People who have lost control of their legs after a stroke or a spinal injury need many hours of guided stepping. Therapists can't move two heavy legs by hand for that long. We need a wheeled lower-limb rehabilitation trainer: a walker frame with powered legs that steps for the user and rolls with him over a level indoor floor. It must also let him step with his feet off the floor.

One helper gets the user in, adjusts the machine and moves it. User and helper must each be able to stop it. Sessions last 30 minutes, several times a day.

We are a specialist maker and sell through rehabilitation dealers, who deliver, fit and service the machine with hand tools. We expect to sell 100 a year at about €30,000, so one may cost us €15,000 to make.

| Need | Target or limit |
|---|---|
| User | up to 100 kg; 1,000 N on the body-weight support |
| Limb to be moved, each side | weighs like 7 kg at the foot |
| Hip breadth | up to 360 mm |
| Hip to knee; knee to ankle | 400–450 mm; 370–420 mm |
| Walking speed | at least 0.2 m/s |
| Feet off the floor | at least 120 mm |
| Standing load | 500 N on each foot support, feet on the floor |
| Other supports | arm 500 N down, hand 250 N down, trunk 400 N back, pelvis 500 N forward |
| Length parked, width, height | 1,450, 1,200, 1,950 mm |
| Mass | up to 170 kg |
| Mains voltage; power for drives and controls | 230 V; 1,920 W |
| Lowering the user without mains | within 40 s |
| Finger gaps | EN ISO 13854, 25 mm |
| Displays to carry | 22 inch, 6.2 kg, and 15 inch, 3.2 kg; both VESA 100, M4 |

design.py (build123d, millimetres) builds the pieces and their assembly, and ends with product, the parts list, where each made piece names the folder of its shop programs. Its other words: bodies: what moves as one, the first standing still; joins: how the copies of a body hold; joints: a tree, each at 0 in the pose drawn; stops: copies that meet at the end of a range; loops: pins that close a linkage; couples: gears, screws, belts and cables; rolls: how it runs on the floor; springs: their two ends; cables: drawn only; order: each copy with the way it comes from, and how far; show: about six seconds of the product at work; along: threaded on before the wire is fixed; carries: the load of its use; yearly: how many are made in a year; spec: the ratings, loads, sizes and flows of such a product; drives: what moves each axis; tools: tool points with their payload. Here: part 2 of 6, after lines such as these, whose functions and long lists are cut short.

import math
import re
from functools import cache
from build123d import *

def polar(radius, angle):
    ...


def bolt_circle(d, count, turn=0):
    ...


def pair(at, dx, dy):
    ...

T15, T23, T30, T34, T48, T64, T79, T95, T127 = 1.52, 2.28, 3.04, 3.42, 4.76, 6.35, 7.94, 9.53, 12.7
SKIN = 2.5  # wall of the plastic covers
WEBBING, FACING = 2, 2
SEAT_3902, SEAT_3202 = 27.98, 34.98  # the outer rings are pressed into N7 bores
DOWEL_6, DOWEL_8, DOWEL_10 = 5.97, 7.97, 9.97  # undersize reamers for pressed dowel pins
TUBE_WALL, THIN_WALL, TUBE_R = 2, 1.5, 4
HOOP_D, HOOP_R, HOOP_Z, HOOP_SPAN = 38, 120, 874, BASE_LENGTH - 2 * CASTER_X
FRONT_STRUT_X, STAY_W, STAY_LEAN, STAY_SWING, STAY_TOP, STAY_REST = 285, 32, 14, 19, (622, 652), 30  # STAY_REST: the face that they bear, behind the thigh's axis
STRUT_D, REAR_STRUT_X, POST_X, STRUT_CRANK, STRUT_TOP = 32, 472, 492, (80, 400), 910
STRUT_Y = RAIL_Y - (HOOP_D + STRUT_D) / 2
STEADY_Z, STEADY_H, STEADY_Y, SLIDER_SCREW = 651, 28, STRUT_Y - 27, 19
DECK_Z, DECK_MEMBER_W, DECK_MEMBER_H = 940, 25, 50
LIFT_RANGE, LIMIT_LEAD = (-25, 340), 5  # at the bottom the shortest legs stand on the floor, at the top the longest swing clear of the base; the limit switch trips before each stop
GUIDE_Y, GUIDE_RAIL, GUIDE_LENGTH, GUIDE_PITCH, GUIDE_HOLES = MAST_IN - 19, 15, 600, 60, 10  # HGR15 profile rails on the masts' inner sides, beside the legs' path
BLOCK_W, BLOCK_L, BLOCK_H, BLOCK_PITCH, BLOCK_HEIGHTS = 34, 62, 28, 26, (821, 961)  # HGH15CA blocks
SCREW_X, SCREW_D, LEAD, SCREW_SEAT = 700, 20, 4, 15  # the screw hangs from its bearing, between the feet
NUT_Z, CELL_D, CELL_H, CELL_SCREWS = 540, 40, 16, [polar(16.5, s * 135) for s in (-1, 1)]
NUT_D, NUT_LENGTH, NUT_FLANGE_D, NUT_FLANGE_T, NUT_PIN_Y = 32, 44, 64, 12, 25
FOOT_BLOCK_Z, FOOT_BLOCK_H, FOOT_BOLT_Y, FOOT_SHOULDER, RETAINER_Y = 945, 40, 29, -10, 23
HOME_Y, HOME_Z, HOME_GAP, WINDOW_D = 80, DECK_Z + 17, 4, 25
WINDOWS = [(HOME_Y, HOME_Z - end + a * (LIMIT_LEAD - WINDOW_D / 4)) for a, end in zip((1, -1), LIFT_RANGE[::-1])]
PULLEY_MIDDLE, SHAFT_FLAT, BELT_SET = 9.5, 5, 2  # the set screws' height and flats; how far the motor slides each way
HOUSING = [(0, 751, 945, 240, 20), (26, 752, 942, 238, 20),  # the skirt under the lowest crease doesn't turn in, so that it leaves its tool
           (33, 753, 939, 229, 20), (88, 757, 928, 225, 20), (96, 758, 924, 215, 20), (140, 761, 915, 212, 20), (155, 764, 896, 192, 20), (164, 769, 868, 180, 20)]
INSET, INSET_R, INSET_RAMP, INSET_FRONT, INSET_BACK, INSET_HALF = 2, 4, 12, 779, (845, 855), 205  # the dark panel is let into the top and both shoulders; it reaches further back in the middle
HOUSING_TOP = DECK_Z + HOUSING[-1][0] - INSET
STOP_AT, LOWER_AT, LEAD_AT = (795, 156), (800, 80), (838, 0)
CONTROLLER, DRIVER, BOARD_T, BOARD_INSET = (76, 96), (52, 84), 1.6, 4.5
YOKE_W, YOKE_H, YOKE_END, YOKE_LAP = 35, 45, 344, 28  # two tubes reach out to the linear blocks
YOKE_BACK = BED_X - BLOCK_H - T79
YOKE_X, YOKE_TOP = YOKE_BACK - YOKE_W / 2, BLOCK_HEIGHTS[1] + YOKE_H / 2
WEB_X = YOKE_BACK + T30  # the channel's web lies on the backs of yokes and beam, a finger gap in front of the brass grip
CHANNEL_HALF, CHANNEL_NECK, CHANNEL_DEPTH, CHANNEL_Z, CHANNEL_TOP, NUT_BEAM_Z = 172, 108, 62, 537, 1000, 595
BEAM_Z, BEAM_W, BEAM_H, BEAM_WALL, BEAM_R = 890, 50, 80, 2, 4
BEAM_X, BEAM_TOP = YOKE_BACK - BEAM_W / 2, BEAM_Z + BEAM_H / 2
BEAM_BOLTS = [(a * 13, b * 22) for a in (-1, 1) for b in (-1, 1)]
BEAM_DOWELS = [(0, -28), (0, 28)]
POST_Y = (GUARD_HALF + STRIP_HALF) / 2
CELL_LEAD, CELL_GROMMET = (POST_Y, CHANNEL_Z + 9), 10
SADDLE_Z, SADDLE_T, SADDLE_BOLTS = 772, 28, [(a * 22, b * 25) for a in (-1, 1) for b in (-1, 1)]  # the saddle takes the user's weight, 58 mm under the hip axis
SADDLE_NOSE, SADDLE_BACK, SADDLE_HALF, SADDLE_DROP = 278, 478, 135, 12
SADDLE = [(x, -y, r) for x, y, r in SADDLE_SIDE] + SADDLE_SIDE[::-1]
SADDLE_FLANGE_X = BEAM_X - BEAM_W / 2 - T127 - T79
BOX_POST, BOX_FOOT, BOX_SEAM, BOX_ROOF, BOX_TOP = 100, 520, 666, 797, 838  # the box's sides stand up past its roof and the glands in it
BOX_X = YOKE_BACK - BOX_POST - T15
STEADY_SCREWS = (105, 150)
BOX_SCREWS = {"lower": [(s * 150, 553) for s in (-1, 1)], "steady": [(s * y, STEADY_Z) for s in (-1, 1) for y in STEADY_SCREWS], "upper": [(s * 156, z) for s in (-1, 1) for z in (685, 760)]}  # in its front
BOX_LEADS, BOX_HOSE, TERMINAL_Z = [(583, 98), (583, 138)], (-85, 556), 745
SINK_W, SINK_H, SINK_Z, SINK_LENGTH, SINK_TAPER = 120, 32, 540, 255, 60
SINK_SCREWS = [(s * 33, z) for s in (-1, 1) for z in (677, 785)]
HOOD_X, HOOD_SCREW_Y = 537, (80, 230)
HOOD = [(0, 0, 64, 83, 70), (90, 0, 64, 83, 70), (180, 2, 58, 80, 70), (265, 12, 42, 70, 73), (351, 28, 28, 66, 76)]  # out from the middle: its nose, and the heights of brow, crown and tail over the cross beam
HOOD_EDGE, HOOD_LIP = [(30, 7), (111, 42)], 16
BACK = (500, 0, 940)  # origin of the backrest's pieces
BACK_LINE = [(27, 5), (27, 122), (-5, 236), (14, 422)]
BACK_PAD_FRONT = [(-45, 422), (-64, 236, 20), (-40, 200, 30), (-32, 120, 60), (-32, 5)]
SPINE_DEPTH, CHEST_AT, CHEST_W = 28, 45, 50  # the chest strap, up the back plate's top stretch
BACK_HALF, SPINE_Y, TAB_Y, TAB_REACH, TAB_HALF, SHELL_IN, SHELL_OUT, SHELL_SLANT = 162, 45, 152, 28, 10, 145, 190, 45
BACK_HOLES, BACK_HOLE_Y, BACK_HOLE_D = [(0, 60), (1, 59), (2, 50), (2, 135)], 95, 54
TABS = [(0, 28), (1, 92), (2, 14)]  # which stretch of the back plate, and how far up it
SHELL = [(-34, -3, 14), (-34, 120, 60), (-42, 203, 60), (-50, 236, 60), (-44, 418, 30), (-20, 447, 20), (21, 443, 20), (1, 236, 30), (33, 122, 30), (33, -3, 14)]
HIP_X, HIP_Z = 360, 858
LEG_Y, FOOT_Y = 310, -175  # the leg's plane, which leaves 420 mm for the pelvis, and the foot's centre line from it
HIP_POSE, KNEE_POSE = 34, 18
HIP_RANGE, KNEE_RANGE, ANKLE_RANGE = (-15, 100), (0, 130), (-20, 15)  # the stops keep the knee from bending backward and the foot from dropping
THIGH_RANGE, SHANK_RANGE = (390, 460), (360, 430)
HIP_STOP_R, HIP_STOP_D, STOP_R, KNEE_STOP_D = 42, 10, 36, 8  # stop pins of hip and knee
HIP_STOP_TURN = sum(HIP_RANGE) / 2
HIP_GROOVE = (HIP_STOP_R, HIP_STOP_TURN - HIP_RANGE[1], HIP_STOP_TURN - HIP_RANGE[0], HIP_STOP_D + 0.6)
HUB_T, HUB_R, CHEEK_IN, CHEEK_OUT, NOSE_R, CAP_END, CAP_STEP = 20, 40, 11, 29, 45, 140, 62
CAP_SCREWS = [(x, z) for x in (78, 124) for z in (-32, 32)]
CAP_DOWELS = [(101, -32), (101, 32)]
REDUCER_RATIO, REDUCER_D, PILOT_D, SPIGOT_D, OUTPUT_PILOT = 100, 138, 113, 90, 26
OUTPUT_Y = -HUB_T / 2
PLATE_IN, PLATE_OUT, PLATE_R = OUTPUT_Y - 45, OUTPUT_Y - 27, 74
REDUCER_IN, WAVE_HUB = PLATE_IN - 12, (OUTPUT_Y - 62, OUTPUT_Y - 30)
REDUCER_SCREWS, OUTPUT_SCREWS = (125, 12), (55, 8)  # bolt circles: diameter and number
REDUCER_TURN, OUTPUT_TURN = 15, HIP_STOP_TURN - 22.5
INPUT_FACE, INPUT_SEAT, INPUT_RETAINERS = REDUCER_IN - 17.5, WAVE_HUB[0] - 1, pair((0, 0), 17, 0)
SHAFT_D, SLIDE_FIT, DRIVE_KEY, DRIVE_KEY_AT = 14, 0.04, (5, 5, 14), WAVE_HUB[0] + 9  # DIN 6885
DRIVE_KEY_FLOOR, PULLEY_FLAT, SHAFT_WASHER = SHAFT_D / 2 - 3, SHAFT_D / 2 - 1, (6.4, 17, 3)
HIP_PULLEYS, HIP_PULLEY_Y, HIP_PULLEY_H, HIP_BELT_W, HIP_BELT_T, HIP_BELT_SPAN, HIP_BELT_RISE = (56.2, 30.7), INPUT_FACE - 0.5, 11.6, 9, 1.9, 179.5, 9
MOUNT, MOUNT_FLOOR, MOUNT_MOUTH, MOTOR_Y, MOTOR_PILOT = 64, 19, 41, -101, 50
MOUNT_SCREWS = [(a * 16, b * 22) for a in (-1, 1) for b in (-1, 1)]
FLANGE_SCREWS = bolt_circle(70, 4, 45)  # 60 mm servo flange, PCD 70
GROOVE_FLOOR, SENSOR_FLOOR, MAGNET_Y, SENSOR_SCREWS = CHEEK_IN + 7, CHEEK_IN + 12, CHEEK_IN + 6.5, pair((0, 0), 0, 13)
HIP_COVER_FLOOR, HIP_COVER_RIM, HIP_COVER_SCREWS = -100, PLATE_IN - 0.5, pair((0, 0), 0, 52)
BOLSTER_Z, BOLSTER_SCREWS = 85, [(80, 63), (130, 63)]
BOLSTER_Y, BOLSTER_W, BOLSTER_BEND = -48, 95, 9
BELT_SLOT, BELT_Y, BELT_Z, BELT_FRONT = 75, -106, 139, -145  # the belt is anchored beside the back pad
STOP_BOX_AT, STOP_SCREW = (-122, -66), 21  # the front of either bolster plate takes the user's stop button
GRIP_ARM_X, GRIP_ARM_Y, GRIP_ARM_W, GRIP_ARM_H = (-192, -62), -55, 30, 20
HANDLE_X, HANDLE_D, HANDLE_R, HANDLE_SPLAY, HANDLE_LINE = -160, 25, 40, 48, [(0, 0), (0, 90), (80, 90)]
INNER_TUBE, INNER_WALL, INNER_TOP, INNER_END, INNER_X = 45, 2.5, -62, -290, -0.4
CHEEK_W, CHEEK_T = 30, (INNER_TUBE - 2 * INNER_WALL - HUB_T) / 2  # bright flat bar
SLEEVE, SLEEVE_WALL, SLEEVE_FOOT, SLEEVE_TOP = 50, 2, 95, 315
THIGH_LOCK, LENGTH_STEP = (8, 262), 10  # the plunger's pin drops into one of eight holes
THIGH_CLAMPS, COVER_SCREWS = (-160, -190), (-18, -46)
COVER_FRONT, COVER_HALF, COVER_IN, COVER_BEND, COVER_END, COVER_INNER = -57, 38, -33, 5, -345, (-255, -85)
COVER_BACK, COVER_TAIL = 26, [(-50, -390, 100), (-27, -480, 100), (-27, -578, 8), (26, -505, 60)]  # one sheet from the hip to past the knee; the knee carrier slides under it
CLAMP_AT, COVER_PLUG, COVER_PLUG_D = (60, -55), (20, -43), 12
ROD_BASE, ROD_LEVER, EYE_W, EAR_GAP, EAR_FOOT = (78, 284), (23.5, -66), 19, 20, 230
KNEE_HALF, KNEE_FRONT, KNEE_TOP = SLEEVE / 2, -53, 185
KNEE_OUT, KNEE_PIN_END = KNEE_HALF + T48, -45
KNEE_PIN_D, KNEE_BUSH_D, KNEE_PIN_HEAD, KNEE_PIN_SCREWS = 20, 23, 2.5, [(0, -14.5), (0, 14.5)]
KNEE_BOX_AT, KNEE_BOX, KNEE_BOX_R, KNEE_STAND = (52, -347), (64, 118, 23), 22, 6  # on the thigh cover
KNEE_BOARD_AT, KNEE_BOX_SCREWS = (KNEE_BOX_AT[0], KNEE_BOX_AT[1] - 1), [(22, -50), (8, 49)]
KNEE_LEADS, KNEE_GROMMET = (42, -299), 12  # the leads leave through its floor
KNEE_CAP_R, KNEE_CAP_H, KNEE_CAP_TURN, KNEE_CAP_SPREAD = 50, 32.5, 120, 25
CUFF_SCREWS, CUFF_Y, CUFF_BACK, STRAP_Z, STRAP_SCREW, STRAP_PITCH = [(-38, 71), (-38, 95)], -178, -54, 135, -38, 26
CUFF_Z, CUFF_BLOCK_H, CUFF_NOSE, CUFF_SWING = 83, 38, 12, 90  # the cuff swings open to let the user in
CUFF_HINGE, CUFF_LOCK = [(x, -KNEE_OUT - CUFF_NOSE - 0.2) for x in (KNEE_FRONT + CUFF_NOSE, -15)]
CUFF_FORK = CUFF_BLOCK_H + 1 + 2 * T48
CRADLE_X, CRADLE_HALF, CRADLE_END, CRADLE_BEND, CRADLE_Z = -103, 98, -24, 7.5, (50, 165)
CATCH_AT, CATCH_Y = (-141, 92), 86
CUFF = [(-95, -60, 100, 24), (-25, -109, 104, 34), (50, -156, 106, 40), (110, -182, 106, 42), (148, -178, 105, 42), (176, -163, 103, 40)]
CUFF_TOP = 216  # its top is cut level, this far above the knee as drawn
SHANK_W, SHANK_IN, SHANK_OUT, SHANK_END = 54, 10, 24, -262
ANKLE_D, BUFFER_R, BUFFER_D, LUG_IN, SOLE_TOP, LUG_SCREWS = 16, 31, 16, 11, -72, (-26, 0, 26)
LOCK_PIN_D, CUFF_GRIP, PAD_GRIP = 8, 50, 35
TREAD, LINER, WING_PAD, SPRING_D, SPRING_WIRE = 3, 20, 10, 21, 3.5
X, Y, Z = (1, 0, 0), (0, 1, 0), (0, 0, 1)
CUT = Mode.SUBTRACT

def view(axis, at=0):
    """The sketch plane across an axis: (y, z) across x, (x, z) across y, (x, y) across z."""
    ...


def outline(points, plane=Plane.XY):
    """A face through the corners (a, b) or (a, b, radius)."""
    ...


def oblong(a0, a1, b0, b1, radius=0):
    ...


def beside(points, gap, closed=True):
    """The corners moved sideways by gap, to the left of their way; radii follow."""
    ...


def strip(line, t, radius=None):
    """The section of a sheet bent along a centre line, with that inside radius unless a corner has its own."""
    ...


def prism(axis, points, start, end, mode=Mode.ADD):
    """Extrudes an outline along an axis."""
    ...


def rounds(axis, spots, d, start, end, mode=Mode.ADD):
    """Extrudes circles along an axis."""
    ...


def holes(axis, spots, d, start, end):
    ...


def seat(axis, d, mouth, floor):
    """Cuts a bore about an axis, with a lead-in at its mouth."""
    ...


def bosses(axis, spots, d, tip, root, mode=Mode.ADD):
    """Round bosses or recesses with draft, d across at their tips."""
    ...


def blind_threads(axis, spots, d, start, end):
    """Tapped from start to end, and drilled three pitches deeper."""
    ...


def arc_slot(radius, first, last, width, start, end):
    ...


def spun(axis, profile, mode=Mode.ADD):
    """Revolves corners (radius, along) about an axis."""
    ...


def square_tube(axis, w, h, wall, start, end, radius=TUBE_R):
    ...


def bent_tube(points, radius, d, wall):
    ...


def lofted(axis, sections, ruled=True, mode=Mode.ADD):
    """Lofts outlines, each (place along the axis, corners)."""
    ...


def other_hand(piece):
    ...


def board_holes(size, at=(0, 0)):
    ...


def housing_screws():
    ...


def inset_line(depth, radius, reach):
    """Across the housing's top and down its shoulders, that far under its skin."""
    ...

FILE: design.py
def housing_body(wall=0):
    """The grey housing's outside, or the room under a wall of that thickness."""
    sides = [beside([(half, z) for z, _, _, half, _ in HOUSING] + [(0, HOUSING[-1][0])], wall, False),
             beside([(back, z) for z, _, back, _, _ in HOUSING] + [(0, HOUSING[-1][0])], wall, False),
             beside([(-front, z) for z, front, _, _, _ in HOUSING] + [(-900, HOUSING[-1][0])], wall, False)]

    def at(line, z):
        (a, za, _), (b, zb, _) = next((p for p in zip(line, line[1:-1]) if z <= p[1][1]), line[-3:-1])
        return a + (b - a) * (z - za) / (zb - za)
    heights = [0, *(z for _, z, _ in sides[0][1:-1])]
    back = INSET_BACK[1] + 0.5 + wall / 6
    recess = [(HOUSING[0][1], INSET), (back, INSET), (back + INSET_RAMP, -0.5)]
    with BuildPart() as part:
        lofted(Z, [(z, oblong(-at(sides[2], z), at(sides[1], z), -at(sides[0], z), at(sides[0], z), row[4] - wall)) for z, row in zip(heights, HOUSING)])
        lofted(X, [(x, [*inset_line(depth + wall, INSET_R - wall, 244), (-250, 200), (250, 200)]) for x, depth in recess], mode=CUT)
    return part.part


def housing_vents():
    low, high = (Vector(back, 0, z) for z, _, back, _, _ in HOUSING[2:4])
    along = (high - low).normalized()
    return [Plane(low + along * up + Vector(0, 14 * k), z_dir=Vector(Y).cross(along)) for k in range(-13, 14) for up in (14, 28, 42)]


def make_housing():
    top = HOUSING_TOP - DECK_Z
    with BuildPart() as part:
        add(housing_body())
        add(housing_body(SKIN), mode=CUT)
        holes(Z, [STOP_AT, LOWER_AT], 22.5, top - 6, top)
        holes(Z, [LEAD_AT], 20, top - 6, top)
        with Locations(*housing_screws()):
            Cylinder(2.25, 12, mode=CUT)
        with Locations(*housing_vents()):
            Cylinder(4, 12, mode=CUT)
    return part.part


def make_top_panel():
    """Origin at the deck's."""
    top, (side, middle) = HOUSING_TOP - DECK_Z, INSET_BACK
    with BuildPart() as part:
        prism(X, strip(inset_line(INSET - T15 / 2, INSET_R + T15 / 2, INSET_HALF), T15), INSET_FRONT, side)
        prism(Z, [(side, -168), (middle, -60, 200), (middle, 60, 200), (side, 168)], top, top + T15)
        holes(Z, [STOP_AT, LOWER_AT], 22.5, top, top + T15)
        holes(Z, [LEAD_AT], 20, top, top + T15)
    return part.part


def bare_board(size):
    with BuildPart() as part:
        prism(Z, oblong(-size[0] / 2, size[0] / 2, -size[1] / 2, size[1] / 2), 0, BOARD_T)
        holes(Z, board_holes(size), 3.2, 0, BOARD_T)
    return part.part


def make_controller_board():
    return bare_board(CONTROLLER)


def make_driver_board():
    return bare_board(DRIVER)


def make_knee_board():
    return bare_board(DRIVER)


# ---------------------------------------------------------------- carriage

def block_screws():
    return [p[:2] for p in oblong(-BLOCK_PITCH / 2, BLOCK_PITCH / 2, -BLOCK_PITCH / 2, BLOCK_PITCH / 2)]


def make_carriage_channel():
    """Origin under the back of its web, at floor level. Its sides end under the lower yoke, and are welded to it."""
    half, flat, yoke = CHANNEL_HALF - T30 / 2, CHANNEL_HALF - 3 * T30, BLOCK_HEIGHTS[0] - YOKE_H / 2
    with BuildPart() as part:
        prism(Z, strip([(-CHANNEL_DEPTH, -half), (-T30 / 2, -half), (-T30 / 2, half), (-CHANNEL_DEPTH, half)], T30, 6), CHANNEL_Z, CHANNEL_TOP)
        for s in (-1, 1):
            prism(Y, oblong(-CHANNEL_DEPTH, 0, yoke, CHANNEL_TOP), s * flat, s * CHANNEL_HALF, CUT)
            prism(X, oblong(s * CHANNEL_NECK, s * 2 * CHANNEL_HALF, yoke + YOKE_H, CHANNEL_TOP + 40, 15), -T30, 0, CUT)
        holes(X, [BOX_HOSE], 25.4, -T30, 0)
        holes(X, [CELL_LEAD], CELL_GROMMET, -T30, 0)
        holes(X, pair((0, TERMINAL_Z), 58, 0) + sum(BOX_SCREWS.values(), []), 4, -T30, 0)
        holes(X, WINDOWS, WINDOW_D, -T30, 0)  # bare the limit switch before each stop
    return part.part


def make_nut_beam():
    """Backs the channel's web where the nut posts stand on it"""
    half = CHANNEL_HALF - 10
    with BuildPart() as part:
        square_tube(Y, YOKE_W, YOKE_H, TUBE_WALL, -half, half)
    return part.part


def make_window_plug():
    """Fills a window flush, so that no edge passes the limit switch, and stays clear of the tube behind it"""
    with BuildPart() as part:
        rounds(X, [(0, 0)], WINDOW_D - 0.2, -FACING, 0)
    return part.part


def make_cross_beam():
    half = LEG_Y + PLATE_IN - T79
    with BuildPart() as part:
        square_tube(Y, BEAM_W, BEAM_H, BEAM_WALL, -half, half, BEAM_R)
        holes(Z, [(0, 0)], 4, -BEAM_H, 0)  # vent
    return part.part


def make_yoke():
    with BuildPart() as part:
        square_tube(Y, YOKE_W, YOKE_H, TUBE_WALL, -YOKE_END, YOKE_END)
        holes(Z, [(0, s * y) for s in (-1, 1) for y in HOOD_SCREW_Y], 2.6, 0, YOKE_H)
    return part.part


def make_block_plate(milled=True):
    """All four are faced in one plane after welding; the wide holes let each block find its rail"""
    with BuildPart() as part:
        prism(X, oblong(YOKE_END - YOKE_LAP - GUIDE_Y, 20, -BLOCK_L / 2, BLOCK_L / 2, 4), -T79, 0 if milled else T95 - T79)
        if milled:
            holes(X, block_screws(), 5, -T79, 0)
    return part.part


def make_beam_end():
    """Welded in between the two yokes, so that the hip's moment goes straight to the linear blocks"""
    with BuildPart() as part:
        prism(Y, oblong(-31, 31, BLOCK_HEIGHTS[0] + YOKE_H / 2 - BEAM_Z, BLOCK_HEIGHTS[1] - YOKE_H / 2 - BEAM_Z, 5), -T79 / 2, T79 / 2)
        holes(Y, BEAM_BOLTS, 8, -T79, T79)
        holes(Y, BEAM_DOWELS, DOWEL_10, -T79, T79)
    return part.part


def make_nut_post():
    """Two reach through the guard's slots to the nut plate; their steps meet the screw foot at the top of the stroke. Origin on the screw's axis, at floor level"""
    web, step, top = WEB_X - SCREW_X, FOOT_BLOCK_Z - LIFT_RANGE[1], NUT_BEAM_Z + YOKE_H / 2 + 10
    with BuildPart() as part:
        prism(Y, [(web, NUT_Z + 14), (web + 12, NUT_Z + 12, 8), (-20, NUT_Z), (22, NUT_Z, 2), (22, NUT_Z + 22, 10), (8, step, 3), (FOOT_SHOULDER - 6, step, 4), (web + 10, top, 4), (web, top)], -T48 / 2, T48 / 2)
    return part.part


def make_nut_plate():
    """Rests on the nut, by way of the load cell. Its two pins keep the nut from turning and let it slide, so the screw can't pull the carriage down"""
    half, slot = POST_Y - T48 / 2, SCREW_D / 2 + 2
    with BuildPart() as part:
        prism(Z, [(-26, -half, 2), (22, -half), (22, -slot, 2), (-slot, -slot, slot), (-slot, slot, slot), (22, slot, 2), (22, half), (-26, half, 2)], 0, T127)
        holes(Z, pair((0, 0), 0, NUT_PIN_Y), DOWEL_8, 0, T127)
        holes(Z, CELL_SCREWS, 3.4, 0, T127)
    return part.part


def make_saddle_boss():
    with BuildPart() as part:
        prism(X, oblong(-34, 34, -35, 35, 4), -T127, 0)
        holes(X, SADDLE_BOLTS, 8, -T127, 0)
    return part.part


def make_saddle_flange():
    with BuildPart() as part:
        prism(X, oblong(-35, 35, -38, 38, 5), 0, T79)
        holes(X, SADDLE_BOLTS, 9, 0, T79)
    return part.part


def make_saddle_arm():
    """Reaches over the box and down in front of the heat sink; origin at floor level."""
    seat, nose, back = SADDLE_Z - T48, SADDLE_NOSE + 14, SADDLE_BACK + 2
    with BuildPart() as part:
        prism(Y, [(nose, seat), (nose, seat - 8, 3), (420, seat - 18, 200), (back + 38, seat - 28, 45), (back + 38, BEAM_Z - 32, 20), (SADDLE_FLANGE_X, BEAM_Z - 32), (SADDLE_FLANGE_X, BEAM_Z + 32),
                  (back + 30, BEAM_Z + 20, 40), (back, BEAM_Z - 45, 60), (back, seat, 2)], -T127 / 2, T127 / 2)
    return part.part


def make_saddle_plate():
    with BuildPart() as part:
        prism(Z, beside(SADDLE, 3), -T48, 0)
    return part.part


def make_saddle():
    """Wide under the sit bones and raised behind them; its nose falls away between the thighs, so that it spares the perineum."""
    nose, back = SADDLE_NOSE, SADDLE_BACK
    with BuildPart() as part:
        lofted(Z, [(0, SADDLE), (75, beside(SADDLE, 4))])
        prism(Y, [(nose - 5, 0), (back + 5, 0), (back + 5, 70), (back - 22, 70, 14), (back - 48, SADDLE_T, 45), (385, SADDLE_T, 60), (345, SADDLE_T - SADDLE_DROP, 60), (nose - 5, SADDLE_T - SADDLE_DROP)],
              -SADDLE_HALF - 5, SADDLE_HALF + 5, Mode.INTERSECT)
        top = [face for face in part.faces() if face.normal_at().Z > 0.1]
        fillet([edge for edge in part.edges() if sum(edge in face.edges() for face in top) == 1], 9)
    return part.part


def back_faces():
    """The front and the back of the back plate, as corners from the bottom up."""
    section = strip(BACK_LINE, T23, 4)
    return section[:4], section[:3:-1]


def on_back(stretch, up, y=0, face=1):
    """A frame on the back plate: x out of its front (face 1) or its back (-1), z up along it."""
    a, b = (Vector(x, 0, z) for x, z in BACK_LINE[stretch:stretch + 2])
    along = (b - a).normalized()
    out = Vector(-along.Z, 0, along.X) * face
    return Plane(a + along * up + out * T23 / 2 + Vector(0, y), out, along).location


def make_back_plate():
    with BuildPart() as part:
        prism(Y, strip(BACK_LINE, T23, 4), -BACK_HALF, BACK_HALF)
        with Locations(*(on_back(stretch, up, k * BACK_HOLE_Y) * Rot(0, 90, 0) for stretch, up in BACK_HOLES for k in (-1, 0, 1))):  # lighten it
            Cylinder(BACK_HOLE_D / 2, 4 * T23, mode=CUT)
        for s in (-1, 1):  # slots for the chest strap, their edges rounded by hand
            extrude(on_back(2, CHEST_AT, s * (SHELL_IN - 1.5)) * outline(oblong(-2.5, 2.5, -CHEST_W / 2 - 0.5, CHEST_W / 2 + 0.5, 1.5), view(X)), 2 * T23, both=True, mode=CUT)
    return part.part


def back_tab(stretch, up, y=0):
    """A tab stands on its end; the one on the middle stretch lies on its long edge."""
    return on_back(stretch, up, y) * (Pos(TAB_HALF, 0, -TAB_REACH) * Rot(0, -90, 0) if stretch == 1 else Pos())


def make_back_tab():
    with BuildPart() as part:
        prism(Y, [(0, -TAB_HALF), (TAB_REACH + 8, -TAB_HALF, 9), (TAB_REACH + 8, TAB_HALF, 9), (0, TAB_HALF)], -T48 / 2, T48 / 2)
        holes(Y, [(TAB_REACH, 0)], 4, -T48, T48)
    return part.part


def make_spine():
    """Runs up to the back plate's top edge."""
    face, length = back_faces()[1], math.dist(*BACK_LINE[2:])
    edge = [((p := (on_back(2, up, face=-1) * Pos(depth, 0, 0)).position).X, p.Z, r) for up, depth, r in ((length, 6, 4), (CHEST_AT + 50, 18, 30), (CHEST_AT + 32, SPINE_DEPTH, 10), (-10, SPINE_DEPTH, 40))]
    beam, yoke, shelf, crown = BEAM_X - BEAM_W / 2 - BACK[0], YOKE_X - YOKE_W / 2 - BACK[0], BEAM_TOP - BACK[2], YOKE_TOP - BACK[2]
    with BuildPart() as part:
        prism(Y, [*face, *edge, (57, 120, 40), (57, 62, 20), (yoke, crown - 3), (yoke, shelf), (beam, shelf), (beam, shelf - 50), (beam - 20, shelf - 50, 10)], -T34 / 2, T34 / 2)
    return part.part


def make_right_back_shell():
    """It is drawn aslant, as it lies in the printer's chamber."""
    def aslant(points):
        return [(q.X, q.Y, *rest) for x, z, *rest in points for q in [Vector(x, z).rotate(Axis.Z, SHELL_SLANT)]]
    shape = aslant(SHELL[::-1])
    with BuildPart() as part:
        lofted(Y, [(SHELL_IN, shape), (SHELL_OUT - 12, beside(shape, 0.6)), (SHELL_OUT, beside(shape, 9))])
        lofted(Y, [(SHELL_IN, beside(shape, SKIN)), (SHELL_OUT - 13, beside(shape, SKIN + 0.6)), (SHELL_OUT - SKIN, beside(shape, 10.4))], mode=CUT)
        spots = aslant([((p := (back_tab(*tab) * Pos(TAB_REACH, 0, 0)).position).X, p.Z) for tab in TABS])
        bosses(Y, spots, 12, TAB_Y + T48 / 2, SHELL_OUT - 2)
        holes(Y, spots, 4.5, TAB_Y, SHELL_OUT)
        bosses(Y, spots, 8, TAB_Y + T48 / 2 + 4, SHELL_OUT, CUT)
    return part.part


def make_left_back_shell():
    return other_hand(make_right_back_shell())


def make_back_pad():
    face, half = back_faces()[0], SHELL_IN - 2
    with BuildPart() as part:
        prism(Y, [*face, *BACK_PAD_FRONT], -half - 1, half + 1)
        extrude(outline(oblong(-half, half, 9, 419, 25), view(X, 30)), 100, dir=(-1, 0, 0), taper=3, mode=Mode.INTERSECT)
    return part.part


def cushion(shape, height, edge, draft=2):
    """A pad on its base at z = 0, with draft and a rounded top edge."""
    with BuildPart() as part:
        lofted(Z, [(0, shape), (height, beside(shape, height * math.tan(math.radians(draft))))])
        fillet(part.faces().sort_by(Axis.Z)[-1].edges(), edge)
    return part.part


def make_spine_pad(grooved=True):
    with BuildPart() as part:
        add(cushion(oblong(-33, 33, -60, 60, 18), 34, 12, 5))
        for y in (-SPINE_Y, SPINE_Y) if grooved else ():  # it sits astride the spines
            prism(X, [(y - 2.6, 0), (y + 2.6, 0), (y + 2, 24), (y - 2, 24)], -40, 40, CUT)
    return part.part


def make_chest_strap():
    """Hook-and-loop tape round the spines and through the back plate, about 1250 mm long."""
    x, z = BACK_PAD_FRONT[0]
    side, back, lap = SHELL_IN - 1.5, -T23 - SPINE_DEPTH - WEBBING / 2, WEBBING + 0.1
    front = (on_back(2, CHEST_AT).inverse() * Pos(x, 0, z)).position.X + WEBBING / 2
    behind = [(-T23 - 6, side), (back, SPINE_Y + 3)]
    line = [(front, 10 - side), (front, side), *behind, *((x, -y) for x, y in behind[::-1]), (front + lap, -side), (front + lap, side - 8), (front + lap + 8.5, side - 8), (front + lap + 8.5, 10 - side)]
    with BuildPart() as part:
        prism(Z, strip(line, WEBBING), -CHEST_W / 2, CHEST_W / 2)
    return part.part


def box_cover(foot, top, lid, screws):
    """One half of the black box, with its floor (lid -1) or roof (1); origin under its front."""
    half, depth = CHANNEL_HALF + T15 / 2, WEB_X - BOX_X - 3
    low, high = (foot + 6, top) if lid < 0 else (foot, top - 6)
    edge = foot + T15 / 2 if lid < 0 else top - T15 / 2
    with BuildPart() as part:
        prism(Z, strip([(depth, -half), (T15 / 2, -half), (T15 / 2, half), (depth, half)], T15), low, high)
        prism(Y, strip([(T15 / 2, (low + high) / 2), (T15 / 2, edge), (depth - 8 if lid > 0 else YOKE_BACK - BOX_X - 2, edge)], T15), T48 + 1 - CHANNEL_HALF, CHANNEL_HALF - T48 - 1)
        holes(X, screws, 4.5, 0, T15)
    return part.part


def make_lower_box_cover():
    return box_cover(BOX_FOOT, BOX_SEAM - 0.5, -1, BOX_SCREWS["lower"] + BOX_SCREWS["steady"])


def make_upper_box_cover():
    yoke = YOKE_X - YOKE_W / 2 - BOX_X - 2
    with BuildPart() as part:
        add(box_cover(BOX_SEAM + 0.5, BOX_ROOF, 1, BOX_SCREWS["upper"] + SINK_SCREWS))
        for s in (-1, 1):
            prism(Y, [(6, BOX_ROOF - 10), (yoke, BOX_ROOF - 10), (yoke, BOX_TOP, 3), (6, BOX_TOP, 3)], s * CHANNEL_HALF, s * (CHANNEL_HALF + T15))
            holes(Z, [(x - BOX_X, s * y) for x, y in BOX_LEADS], 25.4, BOX_ROOF - T15, BOX_ROOF)
    return part.part


def make_steady_arm():
    """Ties the box's front to the rear strut; it crosses behind the swing of the thigh."""
    front, side = BOX_X - T30 / 2, STEADY_Y - T30 / 2
    with BuildPart() as part:
        prism(Z, strip([(front, STEADY_SCREWS[0] - 14), (front, side), (POST_X - 28, side)], T30, 10), -STEADY_H / 2, STEADY_H / 2)
        holes(X, [(y, 0) for y in STEADY_SCREWS], 4.5, BOX_X - T30, BOX_X)
        holes(Y, pair((POST_X, 0), SLIDER_SCREW, 0), 4.5, STEADY_Y - T30, STEADY_Y)
    return part.part


def make_right_slider():
    """Runs on the inner side of the rear strut, and leaves it by a flared mouth near the top of the lift; origin on the strut's axis."""
    back, face, half, bore = STEADY_Y - STRUT_Y, HOOP_D / 2 - 29, STEADY_H / 2, STRUT_D / 2 + 1
    with BuildPart() as part:
        prism(Y, [(-30, -half, 3), (27, -half, 3), (27, half, 3), (-19, half, 3), (-20, 48, 3), (-30, 48, 3)], back, face)
        spun(Z, [(0, -half), (bore + 3, -half), (bore, 6 - half), (bore, half - 3), (bore + 1, half), (bore + 1, 50), (0, 50)], CUT)
        holes(Y, pair((0, 0), SLIDER_SCREW, 0), 3.4, back, back + 13)
    return part.part


def make_left_slider():
    return other_hand(make_right_slider())


def sink_section():
    fins = [s * y for y in (7, 22, 44, 58.5) for s in (-1, 1)]
    ridge = [p for y in sorted(fins) for p in ((-6, y - 1.5), (-SINK_H, y - 1), (-SINK_H, y + 1), (-6, y + 1.5))]
    return [(0, SINK_W / 2), (0, -SINK_W / 2), *ridge]


def make_heat_sink():
    with BuildPart() as part:
        prism(Z, sink_section(), -5, SINK_LENGTH)
        split(bisect_by=Plane.XY.rotated((0, SINK_TAPER, 0)))
        holes(X, [(y, z - SINK_Z) for y, z in SINK_SCREWS], 4, -6, 0)
    return part.part


def make_right_hood():
    """A round nose that thins out sideways to a lip, which sweeps up past the yoke's end to the mast. Origin at its front, level with the top of the cross beam."""
    depth, yoke, seat, end = WEB_X - HOOD_X, YOKE_X - HOOD_X, YOKE_TOP - BEAM_TOP, HOOD[-1][0]
    (_, foot), (tip, _) = HOOD_EDGE

    def skin(wall):
        lofted(Y, [(min(y, end - wall), beside([(depth + 50, -40), (depth + 50, tail), (nose + 70, crown, 100), (nose, brow, 40), (nose, -40)], wall)) for y, nose, brow, crown, tail in HOOD], False)
    spots = [(yoke, y) for y in HOOD_SCREW_Y]
    with BuildPart() as room:
        skin(SKIN)
        holes(Z, spots, 15, seat, 100)
    with BuildPart() as part:
        skin(0)
        add(room.part, mode=CUT)
        prism(Y, [(-5, foot), *HOOD_EDGE, (tip, seat + 11), (depth, seat + 11), (depth, 100), (depth + 60, 100), (depth + 60, -50), (-5, -50)], -1, end + 1, CUT)
        lofted(Y, [(y, [*line, *beside(line, 4, False)[::-1]]) for y, line in ((end - 1, beside(HOOD_EDGE, 1, False)), (end + HOOD_LIP, beside(HOOD_EDGE, -1, False)))])
        holes(Z, spots, 4, 0, 100)
        holes(Z, spots, 10, seat + 4, 100)
        prism(Z, oblong(-5, 50, SPINE_Y - 3, SPINE_Y + 3, 2), 0, 100, CUT)
    return part.part


def make_left_hood():
    return other_hand(make_right_hood())

def make_right_bolster_plate():
    """Its ear runs on over the reducer as a rib; its front carries the grip's arm."""
    level, ear, edge, nose, side = BOLSTER_Z + T64 / 2, PLATE_OUT + T64 / 2, BOLSTER_Y, STOP_BOX_AT[0] - 18, GRIP_ARM_Y + GRIP_ARM_W / 2 + 3
    with BuildPart() as part:
        prism(Z, [(nose, -96, 6), (-90, -96, 10), (-80, -92, 10), (100, -92), (100, -68, 6), (150, -68, 6), (150, edge), (-58, edge, 4), (-58, side, 4), (nose, side, 6)], BOLSTER_Z, BOLSTER_Z + T64)
        prism(X, strip([(edge, level), (ear, level), (ear, 50)], T64, BOLSTER_BEND), -45, 150)
        prism(Y, [(-45, 40), (CAP_STEP, 40), (CAP_STEP - 20, 60, 10), (-20, 60, 20), (-45, 66)], PLATE_OUT, PLATE_OUT + T64, CUT)
        prism(X, strip([(-80, level), (BELT_Y, level), (BELT_Y, BELT_Z + 39)], T64, BOLSTER_BEND), BELT_SLOT - 20, BELT_SLOT + 20)
        prism(Y, oblong(BELT_SLOT - 3.5, BELT_SLOT + 3.5, BELT_Z - 25.5, BELT_Z + 25.5, 1.5), BELT_Y - T64, BELT_Y + T64, CUT)  # its edges are rounded by hand for the webbing
        holes(Y, BOLSTER_SCREWS, 9, PLATE_OUT, PLATE_OUT + T64)
        holes(Z, pair(STOP_BOX_AT, 0, STOP_SCREW), 4, BOLSTER_Z, BOLSTER_Z + T64)
    return part.part


def make_left_bolster_plate():
    return other_hand(make_right_bolster_plate())


def make_grip_arm():
    with BuildPart() as part:
        square_tube(X, GRIP_ARM_W, GRIP_ARM_H, TUBE_WALL, *GRIP_ARM_X)
    return part.part


def make_handle():
    with BuildPart() as part:
        bent_tube(HANDLE_LINE, HANDLE_R, HANDLE_D, TUBE_WALL)
    return part.part


def make_bolster():
    half = BOLSTER_W / 2
    with BuildPart() as part:
        prism(Y, [(-101, 0), (103, 0), (100, 103, 18), (-30, 103, 70), (-98, 49, 30)], -half, half)
        lofted(X, [(x, [(-half, 0), (half, 0), (half - 4, 120), (4 - half, 120)]) for x in (-110, 110)], mode=Mode.INTERSECT)
        fillet([e for e in part.edges() if abs(e.center().Y) > 30 and e.center().Z > 1], 13)
    return part.part


def make_belt_half():
    """Half the pelvic belt, from the hip axis. One end is looped through the anchor's slot and box-stitched over 75 mm; the other goes round the buckle's bar and is pulled to fit."""
    gap, lap = (T64 + WEBBING) / 2, WEBBING + 0.1
    run, end, back = BELT_Y - gap, 26 - LEG_Y, BELT_FRONT + 8
    anchor = [(BELT_SLOT - 105, run + lap), (BELT_SLOT - 24, run + lap, 3), (BELT_SLOT - 22.4, BELT_Y + gap, 3), (BELT_SLOT - 0.5, BELT_Y + gap, 3), (BELT_SLOT - 0.5, run, 3)]
    loop = [(BELT_FRONT, end, 4), (back, end, 4), (back, end + 12, 6), (BELT_FRONT + lap, end + 24, 6), (BELT_FRONT + lap, end + 50)]
    with BuildPart() as part:
        prism(Z, strip([*anchor, (-80, run), (BELT_FRONT, run - 70), *loop], WEBBING, 60), -25, 25)
    return part.part


# ---------------------------------------------------------------- hip: origin on the hip axis, in the leg's plane

def on_beam(spots):
    return [(BEAM_X - HIP_X + x, BEAM_Z - HIP_Z + z) for x, z in spots]


def on_mount(spots):
    """From the motor's axis, x along the belt."""
    return [(q.X, q.Y, *rest) for x, z, *rest in spots for q in [Vector(HIP_BELT_SPAN + x, z).rotate(Axis.Z, HIP_BELT_RISE)]]


def make_right_hip_plate():
    """Its nose rings the reducer"""
    back, top, r = BEAM_X - HIP_X + 31, BEAM_Z - HIP_Z + 45, PLATE_R
    with BuildPart() as part:
        prism(Y, [(-r, -r, r), (12, -r, r), (CAP_END, -NOSE_R, 10), (CAP_END + 20, -22, 20), (228, -22, 20), (246, -13, 20), (back, -13, 6), (back, top, 6), (-r, top, r)], PLATE_IN, PLATE_OUT)
        prism(Y, oblong(CAP_END + 4, 232, -8, top - 14, 12), PLATE_OUT - 11, PLATE_OUT, CUT)
        for mouth, floor in ((PLATE_IN, PLATE_OUT), (PLATE_OUT, PLATE_IN)):
            seat(Y, PILOT_D, mouth, floor)  # H7, for the reducer's pilot
        holes(Y, bolt_circle(*REDUCER_SCREWS, REDUCER_TURN + HIP_BELT_RISE), 6, PLATE_IN, PLATE_OUT)
        for x, z in MOUNT_SCREWS:  # slots, to tension the belt
            prism(Y, on_mount(oblong(x - BELT_SET - 2.75, x + BELT_SET + 2.75, z - 2.75, z + 2.75, 2.75)), PLATE_IN, PLATE_OUT, CUT)
        holes(Y, CAP_SCREWS + BOLSTER_SCREWS, 8, PLATE_IN, PLATE_OUT)
        holes(Y, CAP_DOWELS, DOWEL_6, PLATE_OUT - 10, PLATE_OUT)
        holes(Y, on_beam(BEAM_BOLTS), 9, PLATE_IN, PLATE_OUT)
        holes(Y, on_beam(BEAM_DOWELS), 10.1, PLATE_IN, PLATE_OUT)
    return part.part


def make_left_hip_plate():
    return other_hand(make_right_hip_plate())


def make_right_hip_cap():
    """Covers the hub, and holds the hip's stop and its angle sensor."""
    hollow = [(CAP_STEP, 19), (CAP_END - 6, 19, 12), (CAP_END - 6, -19, 12), (CAP_STEP, -19)]
    keyhole = [(-20, 20, 12), (20, 20, 7), (20, 7, 4), (CAP_STEP + 30, 7, 7)]
    with BuildPart() as part:
        prism(Y, [(-NOSE_R, -NOSE_R, NOSE_R), (CAP_END, -NOSE_R, 6), (CAP_END, NOSE_R, 6), (-NOSE_R, NOSE_R, NOSE_R)], CHEEK_IN, CHEEK_OUT)
        prism(Y, [(CAP_STEP, -NOSE_R), (CAP_END, -NOSE_R, 6), (CAP_END, NOSE_R, 6), (CAP_STEP, NOSE_R), *hollow], PLATE_OUT, CHEEK_IN)
        arc_slot(*HIP_GROOVE, CHEEK_IN, GROOVE_FLOOR)
        prism(Y, keyhole + [(x, -z, r) for x, z, r in keyhole[::-1]], CHEEK_IN, SENSOR_FLOOR, CUT)  # for the sensor, and its lead under the stop pin
        holes(Y, SENSOR_SCREWS, 3, SENSOR_FLOOR, CHEEK_OUT)
        holes(X, [(0, 0)], 8, CAP_END - 6, CAP_END)
        holes(Y, CAP_SCREWS, 9, PLATE_OUT, CHEEK_OUT)
        holes(Y, CAP_SCREWS, 14.5, CHEEK_OUT - 9, CHEEK_OUT)
        holes(Y, CAP_DOWELS, 6.1, PLATE_OUT, PLATE_OUT + 11)
    return part.part


def make_left_hip_cap():
    return other_hand(make_right_hip_cap())


def keyway(at, length, width):
    return oblong(-width / 2, width / 2, at - length / 2, at + length / 2, width / 2)


SHAFT_SLOTS = [(keyway(-DRIVE_KEY_AT, DRIVE_KEY[2], DRIVE_KEY[0]), DRIVE_KEY_FLOOR), (keyway(HIP_PULLEY_H / 2 - HIP_PULLEY_Y, 8, 5), PULLEY_FLAT)]  # for the key, and for the pulley's set screw


def make_hip_shaft():
    """The reducer's input, from its wave generator through a 3902 to the pulley; its y runs inboard from the leg's plane"""
    slide, seat, tip, collar, end = (SHAFT_D - SLIDE_FIT) / 2, BEARINGS["3902"][0] / 2, 1 - WAVE_HUB[1], -WAVE_HUB[0], HIP_PULLEY_H - HIP_PULLEY_Y
    with BuildPart() as part:
        spun(Y, [(0, tip), (slide - 0.5, tip), (slide, tip + 0.5), (slide, collar), (9, collar), (9, -INPUT_SEAT), (seat, -INPUT_SEAT), (seat, -HIP_PULLEY_Y), (slide, -HIP_PULLEY_Y), (slide, end - 0.5), (slide - 0.5, end), (0, end)])
        blind_threads(Y, [(0, 0)], 6, tip, tip + 11)
        for shape, floor in SHAFT_SLOTS:
            prism(Z, shape, SHAFT_D, floor, CUT)
    return part.part


def make_input_cover():
    """Closes the reducer's grease room, and carries its input shaft"""
    with BuildPart() as part:
        rounds(Y, [(0, 0)], REDUCER_D, INPUT_FACE, REDUCER_IN)
        seat(Y, SPIGOT_D, REDUCER_IN, INPUT_SEAT)  # H7, on the reducer's spigot
        seat(Y, SEAT_3902, INPUT_SEAT, INPUT_SEAT - BEARINGS["3902"][2])
        holes(Y, [(0, 0)], 24, INPUT_FACE, REDUCER_IN)
        holes(Y, bolt_circle(*REDUCER_SCREWS, REDUCER_TURN), 6.6, INPUT_FACE, REDUCER_IN)
        holes(Y, HIP_COVER_SCREWS, 4, INPUT_FACE, REDUCER_IN)
        blind_threads(Y, INPUT_RETAINERS, 3, INPUT_SEAT, INPUT_SEAT - 7)
    return part.part


def make_motor_mount():
    """Origin on the motor's axis. It shuts the small pulley in, and opens toward the hip for the belt"""
    half, floor = MOUNT / 2, PLATE_IN - MOUNT_FLOOR
    with BuildPart() as part:
        prism(Y, oblong(-half, half, -half, half, 5), MOTOR_Y, PLATE_IN)
        holes(Y, [(0, 0)], MOTOR_PILOT, MOTOR_Y, floor)
        prism(Y, oblong(-half, 0, -MOUNT_MOUTH / 2, MOUNT_MOUTH / 2), MOTOR_Y, floor, CUT)
        holes(Y, [(0, 0)], 36, floor, PLATE_IN)
        blind_threads(Y, FLANGE_SCREWS, 4, MOTOR_Y, MOTOR_Y + 11)
        blind_threads(Y, MOUNT_SCREWS, 5, PLATE_IN, PLATE_IN - 10)
    return part.part


def make_magnet_holder():
    """Centres the hub on the reducer's output, and keeps the sensor's magnet off the steel; its y runs inboard"""
    r, end = OUTPUT_PILOT / 2 - 0.02, 4.5 - OUTPUT_Y
    with BuildPart() as part:
        spun(Y, [(0, 3 - MAGNET_Y), (3.05, 3 - MAGNET_Y), (3.05, -MAGNET_Y), (7, -MAGNET_Y), (7, -HUB_T / 2), (r, -HUB_T / 2), (r, end), (0, end)])
    return part.part


def hip_cover_body():
    """The hip cover's outside, x along the belt: it ends at the motor mount."""
    r, end = PLATE_R, HIP_BELT_SPAN - MOUNT / 2 - BELT_SET
    shape = [(-r, -r, r), (12, -r, r), (end + 20, 6 - MOUNT / 2), (end + 20, MOUNT / 2 - 6), (12, r, r), (-r, r, r)]
    with BuildPart() as part:
        lofted(Y, [(HIP_COVER_FLOOR, beside(shape, 5.2)), (HIP_COVER_FLOOR + 5, beside(shape, 1.2)), (HIP_COVER_RIM, shape)])
        prism(Z, [(end, HIP_COVER_RIM), (end - 1.5, HIP_COVER_FLOOR), (end + 30, HIP_COVER_FLOOR), (end + 30, HIP_COVER_RIM)], -r, r, CUT)
    return part.part, shape


def make_hip_cover():
    """Over reducer and belt, on the user's side"""
    body, shape = hip_cover_body()
    with BuildPart() as part:
        add(body)
        lofted(Y, [(HIP_COVER_FLOOR + SKIN, beside(shape, 6.3)), (HIP_COVER_FLOOR + 6, beside(shape, SKIN + 1.2)), (HIP_COVER_RIM, beside(shape, SKIN))], mode=CUT)
        bosses(Y, HIP_COVER_SCREWS, 12.5, INPUT_FACE, HIP_COVER_FLOOR + 1)
        holes(Y, HIP_COVER_SCREWS, 4.5, HIP_COVER_FLOOR, INPUT_FACE)
        bosses(Y, HIP_COVER_SCREWS, 8.2, INPUT_FACE - 3, HIP_COVER_FLOOR, CUT)
    return part.part


# ---------------------------------------------------------------- thigh

def make_right_thigh_hub():
    """Bolted to the reducer's output. Its tongue reaches down the thigh tube and takes the two clamp screws"""
    bore, front, r = INNER_TUBE / 2 - INNER_WALL - 0.1, COVER_FRONT + T23, HUB_R
    fore, aft = INNER_X - bore, INNER_X + bore
    with BuildPart() as part:
        prism(Y, [(r, r, 12), (-r, r, 38), (-r, -6, 6), (front, -6, 4), (front, -56, 4), (fore, -56, 6), (fore, THIGH_CLAMPS[1] - 12, 3), (-6, THIGH_CLAMPS[1] - 12, 3), (-6, -112, 8),
                  (aft, -92, 8), (aft, -42, 30), (r, -20, 30)], -HUB_T / 2, HUB_T / 2)
        seat(Y, OUTPUT_PILOT, HUB_T / 2, -HUB_T)
        holes(Y, bolt_circle(*OUTPUT_SCREWS, OUTPUT_TURN), 10.5, -HUB_T, HUB_T)
        holes(Y, bolt_circle(*OUTPUT_SCREWS, OUTPUT_TURN), 17, HUB_T / 2 - 11, HUB_T)
        holes(Y, [polar(HIP_STOP_R, HIP_STOP_TURN)], DOWEL_10, -HUB_T, HUB_T)
        holes(X, [(0, z) for z in THIGH_CLAMPS], 8, fore, 0)
        blind_threads(X, [(0, z) for z in COVER_SCREWS], 5, front, front + 11)
    return part.part


def make_left_thigh_hub():
    return other_hand(make_right_thigh_hub())


def make_hub_cheek():
    """One on each face fills the hub out to the tube's bore, so that the tube is welded all round"""
    with BuildPart() as part:
        prism(Y, oblong(-CHEEK_W / 2, CHEEK_W / 2, INNER_TOP - 28, INNER_TOP + 4), -CHEEK_T / 2, CHEEK_T / 2)
    return part.part


def make_thigh_tube():
    with BuildPart() as part:
        square_tube(Z, INNER_TUBE, INNER_TUBE, INNER_WALL, INNER_END, INNER_TOP)
        holes(X, [(0, z) for z in THIGH_CLAMPS], 9, -INNER_TUBE, 0)
        holes(Y, [(THIGH_LOCK[0] - INNER_X, THIGH_LOCK[1] - length) for length in range(THIGH_RANGE[0], THIGH_RANGE[1] + 1, LENGTH_STEP)], 6.5, -INNER_TUBE, INNER_TUBE)
    return part.part


def knee_box_outline():
    (x, z), (w, h, _) = KNEE_BOX_AT, KNEE_BOX
    return [(x - w / 2, z - h / 2, 5), (x + w / 2, z - h / 2, 5), (x + w / 2, z + h / 2, KNEE_BOX_R + 8), (x - w / 2, z + h / 2, KNEE_BOX_R)]


def make_right_thigh_cover():
    """Its head lies level with the hip arm when the thigh stands as drawn; an ear behind the knee is the floor of the knee's box."""
    half, web, tangent, inner = COVER_HALF - T23 / 2, COVER_FRONT + T23 / 2, COVER_FRONT + 2 * T23 + COVER_BEND, COVER_IN + 8
    flat = COVER_HALF - COVER_BEND - 2 * T23
    level = [(q.X, q.Y, r) for x, z, r in ((25, -46, 6), (58, -46, 3), (58, 46, 3), (-18, 46, 3)) for q in [Vector(x, z).rotate(Axis.Z, HIP_POSE)]]
    top, (_, low, high, _) = level[-1][1], knee_box_outline()
    ear = [(42, -72, 3), (CLAMP_AT[0] + 12, -72, 5), (CLAMP_AT[0] + 12, -40, 5), (47, -40, 2)]
    floor = [(COVER_BACK, low[1], 3), low, high, (COVER_BACK, high[1], 3)]
    with BuildPart() as part:
        prism(X, [(inner, COVER_END), (flat, COVER_END), (flat, top), (OUTPUT_Y - 2, top, 3), (OUTPUT_Y - 2, -20, 3), (inner, -20, 3)], COVER_FRONT, COVER_FRONT + T23)  # notched for the reducer
        prism(Z, strip([(web, 0), (web, half), (tangent + 1, half)], T23, COVER_BEND), COVER_END, top)
        prism(Z, strip([(web, 0), (web, COVER_IN + T23 / 2), (-28, COVER_IN + T23 / 2)], T23, 3), *COVER_INNER)
        prism(Y, [(tangent, COVER_END - 3), (COVER_FRONT + 2, COVER_END - 3, 2), *COVER_TAIL, *floor, (COVER_BACK, -244, 50), *ear, *level[:3], level[3][:2], (tangent, top)], COVER_HALF - T23, COVER_HALF)
        holes(X, [(0, z) for z in COVER_SCREWS], 5.5, COVER_FRONT, 0)
        holes(X, [(0, z) for z in THIGH_CLAMPS], 12, COVER_FRONT, 0)  # for the key that sets the length
        holes(Y, [CLAMP_AT], 3, 0, COVER_HALF)  # for a pressed stud
        holes(Y, board_holes(DRIVER, KNEE_BOARD_AT) + knee_box_screws(), 4.2, 0, COVER_HALF)
        holes(Y, [COVER_PLUG], COVER_PLUG_D, 0, COVER_HALF)
        holes(Y, [KNEE_LEADS], KNEE_GROMMET, 0, COVER_HALF)
    return part.part


def make_cover_slide():
    """Bonded inside the thigh cover, which it keeps off the knee"""
    half = (COVER_HALF - T23 - KNEE_OUT - 0.4) / 2
    with BuildPart() as part:
        prism(Y, oblong(-25, 5, -320, -280, 5), -half, half)
    return part.part


def make_left_thigh_cover():
    return other_hand(make_right_thigh_cover())


# Knee carrier: origin on the knee axis, z up the thigh

def sleeve_slot():
    """The ends of the slot, which are the stops of the thigh's length."""
    return THIGH_CLAMPS[1] + THIGH_RANGE[0] - 4.1, THIGH_CLAMPS[0] + THIGH_RANGE[1] + 4.1


def make_thigh_sleeve():
    with BuildPart() as part:
        square_tube(Z, SLEEVE, SLEEVE, SLEEVE_WALL, SLEEVE_FOOT, SLEEVE_TOP)
        prism(X, oblong(-4.3, 4.3, *sleeve_slot(), 4.3), -SLEEVE, 0, CUT)
        holes(Y, [THIGH_LOCK], 13, -SLEEVE, SLEEVE)
    return part.part


def make_lock_boss():
    """M12 for the thigh's plunger"""
    with BuildPart() as part:
        prism(Y, oblong(-12, 12, -16, 16, 4), -T127 / 2, T127 / 2)
        holes(Y, [(0, 0)], 12, -T127, T127)
    return part.part


def make_ear_plate():
    """Leads the push rod's force into the corners of the sleeve"""
    with BuildPart() as part:
        prism(X, oblong(TUBE_R - SLEEVE / 2, SLEEVE / 2 - TUBE_R, EAR_FOOT, SLEEVE_TOP, 2), SLEEVE / 2, SLEEVE / 2 + T79)
    return part.part


def make_rod_ear():
    (x, z), root = ROD_BASE, SLEEVE / 2 + T79
    with BuildPart() as part:
        prism(Y, [(root, EAR_FOOT), (root + 18, z - 13, 12), (x + 13, z - 13, 13), (x + 13, z + 13, 13), (root, z + 13)], -T48 / 2, T48 / 2)
        holes(Y, [ROD_BASE], 10.1, -T48, T48)
    return part.part


def knee_box_screws():
    return [(KNEE_BOX_AT[0] + x, KNEE_BOX_AT[1] + z) for x, z in KNEE_BOX_SCREWS]


def make_outer_knee_plate():
    """The parking stay bears the heel at its top."""
    back = KNEE_HALF - 4
    with BuildPart() as part:
        prism(Y, [(KNEE_FRONT, KNEE_TOP, 3), (KNEE_FRONT, 60, 100), (-38, -28, 26), (26, -28, 26), (26, 40, 40), (back, 90, 20), (back, 124, 5), (STAY_REST, 132, 5), (STAY_REST, KNEE_TOP, 5)], -T48 / 2, T48 / 2)
        holes(Y, [(0, 0)], KNEE_PIN_D, -T48, T48)
        holes(Y, KNEE_PIN_SCREWS, 4, -T48, T48)
    return part.part


def knee_cap_screws():
    return [polar(STOP_R, KNEE_CAP_TURN + s * KNEE_CAP_SPREAD) for s in (-1, 1)]


def make_inner_knee_plate():
    """The arc slot is the knee's stop"""
    with BuildPart() as part:
        prism(Y, [(KNEE_FRONT, KNEE_TOP, 3), (KNEE_FRONT, 60, 100), (-42, 0), (14, 0), (14, 74, 10), (KNEE_HALF - 4, 86, 10), (KNEE_HALF - 4, KNEE_TOP, 3)], -T48 / 2, T48 / 2)
        rounds(Y, [(0, 0)], 2 * (KNEE_CAP_R - 2), -T48 / 2, T48 / 2)
        holes(Y, [(0, 0)], KNEE_PIN_D, -T48, T48)
        arc_slot(STOP_R, KNEE_RANGE[0] - 90, KNEE_RANGE[1] - 90, KNEE_STOP_D + 0.5, -T48, T48)
        holes(Y, knee_cap_screws(), 4, -T48, T48)
    return part.part


def make_knee_front():
    x = KNEE_FRONT + 3
    with BuildPart() as part:
        prism(Y, strip([(x, KNEE_TOP), (x, 52), (x + 12, -12)], T48), -KNEE_HALF, KNEE_HALF)
    return part.part


def make_knee_pin():
    """Two screws through its flange hold and clock it, without squeezing the fork; M4 for the sensor"""
    r, end = (KNEE_PIN_D - SLIDE_FIT) / 2, KNEE_PIN_END
    with BuildPart() as part:
        spun(Y, [(0, end), (r - 1.5, end), (r, end + 3), (r, KNEE_OUT), (19, KNEE_OUT), (19, KNEE_OUT + KNEE_PIN_HEAD), (0, KNEE_OUT + KNEE_PIN_HEAD)])
        holes(Y, KNEE_PIN_SCREWS, 4.5, KNEE_OUT, KNEE_OUT + KNEE_PIN_HEAD)
        blind_threads(Y, [(0, 0)], 4, end, end + 9)
    return part.part


def clip_pin(d, grip, groove, clip, head):
    """A headed pin from y = 0 down, with a groove for a DIN 6799 clip"""
    r, end = d / 2 - 0.02, -grip - clip - 3.2
    with BuildPart() as part:
        spun(Y, [(0, end), (r - 0.6, end), (r, end + 0.6), (r, -grip - clip - 0.2), (groove / 2, -grip - clip - 0.2), (groove / 2, -grip - 0.1), (r, -grip - 0.1), (r, 0), (head / 2, 0), (head / 2, 2.5), (0, 2.5)])
    return part.part


def make_ear_pin():
    return clip_pin(10, EAR_GAP + 2 * T48, 8, 1, 15)


def make_lever_pin():
    return clip_pin(10, 2 * SHANK_OUT - 3, 8, 1, 15)


def make_cuff_hinge_pin():
    return clip_pin(8, CUFF_FORK + 0.3, 6, 0.7, 12)


def make_ankle_pin():
    return clip_pin(ANKLE_D, 2 * (LUG_IN + T127), 12, 1.3, 22)


def make_knee_cap():
    """Pinch cover over the stop slot and the angle sensor"""
    r, h = KNEE_CAP_R, KNEE_CAP_H
    spots = [polar(STOP_R, s * KNEE_CAP_SPREAD) for s in (-1, 1)]
    with BuildPart() as part:
        spun(Y, [(r, 0), (r, -h, 9), (0, -h), (0, SKIN - h), (r - SKIN, SKIN - h, 9 - SKIN), (r - SKIN, 0)])
        rounds(Y, spots, 12, 1 - h, 0)
        holes(Y, spots, 4.5, -h, 0)
        holes(Y, spots, 8.5, -h, -4)
        holes(Z, [(0, 7 - h)], 6, -r, r)  # for the lead, on either leg
    return part.part


def make_right_knee_box():
    """Origin on the hip axis, on the thigh cover's face."""
    depth, shape = KNEE_BOX[2], knee_box_outline()
    with BuildPart() as part:
        prism(Y, shape, 0, depth)
        fillet(part.faces().sort_by(Axis.Y)[-1].edges(), 3)
        with BuildPart(mode=CUT) as room:
            prism(Y, beside(shape, 2), 0, depth - 2)
            fillet(room.faces().sort_by(Axis.Y)[-1].edges(), 1)
        rounds(Y, knee_box_screws(), 10, KNEE_STAND - T23, depth - 1)
        holes(Y, knee_box_screws(), 3.4, 0, depth)
        holes(Y, knee_box_screws(), 6.5, KNEE_STAND - T23 + 11, depth)
    return part.part


def make_left_knee_box():
    return other_hand(make_right_knee_box())


def cuff_room():
    """What is taken from the back of the cuff: room for thigh, knee and cradle."""
    with BuildPart() as part:
        prism(X, oblong(-150, 150, -140, 260), CUFF_BACK, 110)
        rounds(Z, [(12, 0)], 176, -140, 260)
        prism(Z, oblong(CRADLE_X, 0, -CRADLE_HALF, CRADLE_HALF, CRADLE_BEND + T48), *CRADLE_Z)
    return part.part


def make_thigh_cuff():
    """Origin on the knee axis, in the thigh's middle plane."""
    recess = [(CATCH_AT[0] + q.X, CATCH_AT[1] + q.Y, 6) for x, z, _ in oblong(-25, 25, -32, 32) for q in [Vector(x, z).rotate(Axis.Z, HIP_POSE)]]
    with BuildPart() as part:
        lofted(Z, [(z, [(front, -half, r), (20, -half), (20, half), (front, half, r)]) for z, front, half, r in CUFF], ruled=False)
        split(bisect_by=Plane.XY.rotated((0, -HIP_POSE, 0)).offset(CUFF_TOP), keep=Keep.BOTTOM)
        add(cuff_room(), mode=CUT)
        for s in (-1, 1):
            lofted(Y, [(s * CATCH_Y, recess), (s * (CATCH_Y + 34), beside(recess, -1.5))], mode=CUT)
    return part.part


def strap_screws():
    return pair((STRAP_SCREW, STRAP_Z), 0, STRAP_PITCH / 2)


def make_cuff_cradle():
    """The foam is bonded round it"""
    half, web = CRADLE_HALF - T48 / 2, CRADLE_X + T48 / 2
    with BuildPart() as part:
        prism(Z, strip([(CRADLE_END, -half), (web, -half), (web, half), (CRADLE_END, half)], T48, CRADLE_BEND), *CRADLE_Z)
        holes(Y, CUFF_SCREWS, 6.6, -CRADLE_HALF, CRADLE_HALF)
        holes(Y, strap_screws(), 4, -CRADLE_HALF, CRADLE_HALF)
    return part.part


def make_cuff_lug():
    """Two of them, on the inner knee plate, are the fork of the cuff's hinge"""
    with BuildPart() as part:
        back, tip = CUFF_LOCK[0] + CUFF_NOSE, CUFF_HINGE[1] - CUFF_NOSE
        prism(Z, [(KNEE_FRONT, -KNEE_OUT), (KNEE_FRONT, tip, CUFF_NOSE), (back, tip, CUFF_NOSE), (back, -KNEE_OUT)], -T48 / 2, T48 / 2)
        holes(Z, [CUFF_HINGE, CUFF_LOCK], LOCK_PIN_D + 0.1, -T48, T48)
    return part.part


def make_cuff_block():
    """The hinge's leaf: one flat stops on the knee plate when the cuff is shut, the other when it is open"""
    face, back, cradle, half = CUFF_HINGE[1] + CUFF_NOSE, CUFF_LOCK[0] + CUFF_NOSE, CUFF_Y + CRADLE_HALF, CUFF_BLOCK_H / 2
    with BuildPart() as part:
        prism(Z, [(KNEE_FRONT, face, CUFF_NOSE), (KNEE_FRONT, cradle, 2), (CRADLE_END, cradle, 2), (back, face - 22, 10), (back, face, 3)], -half, half)
        holes(Z, [CUFF_HINGE], LOCK_PIN_D + 0.1, -half, half)
        holes(Z, [CUFF_LOCK], LOCK_PIN_D + 0.4, -half, half)
        blind_threads(Y, [(x, z - CUFF_Z) for x, z in CUFF_SCREWS], 6, cradle, cradle + 14)
    return part.part


def make_cuff_liner():
    half = CRADLE_HALF - T48 - WING_PAD - 1
    with BuildPart() as part:
        prism(X, oblong(-half, half, -57, 57, 8), 0, LINER)
    return part.part


def make_wing_pad():
    """Lines a wing of the cradle and stands out past its rear edge; the screws' heads lie deep in its holes"""
    with BuildPart() as part:
        prism(Y, oblong(CRADLE_X + T48 + CRADLE_BEND + 1, CRADLE_END + 8, CRADLE_Z[0] + 0.5, CRADLE_Z[1] - 0.5, 8), -WING_PAD / 2, WING_PAD / 2)
        holes(Y, CUFF_SCREWS, 13, -WING_PAD, WING_PAD)
    return part.part


def thigh_tape(line):
    """Hook-and-loop tape whose first end is screwed to the cradle."""
    with BuildPart() as part:
        prism(Z, strip(line, WEBBING, 60), -25, 25)
        holes(Y, pair((STRAP_SCREW, 0), 0, STRAP_PITCH / 2), 4.5, line[0][1] - WEBBING, line[0][1] + WEBBING)
    return part.part
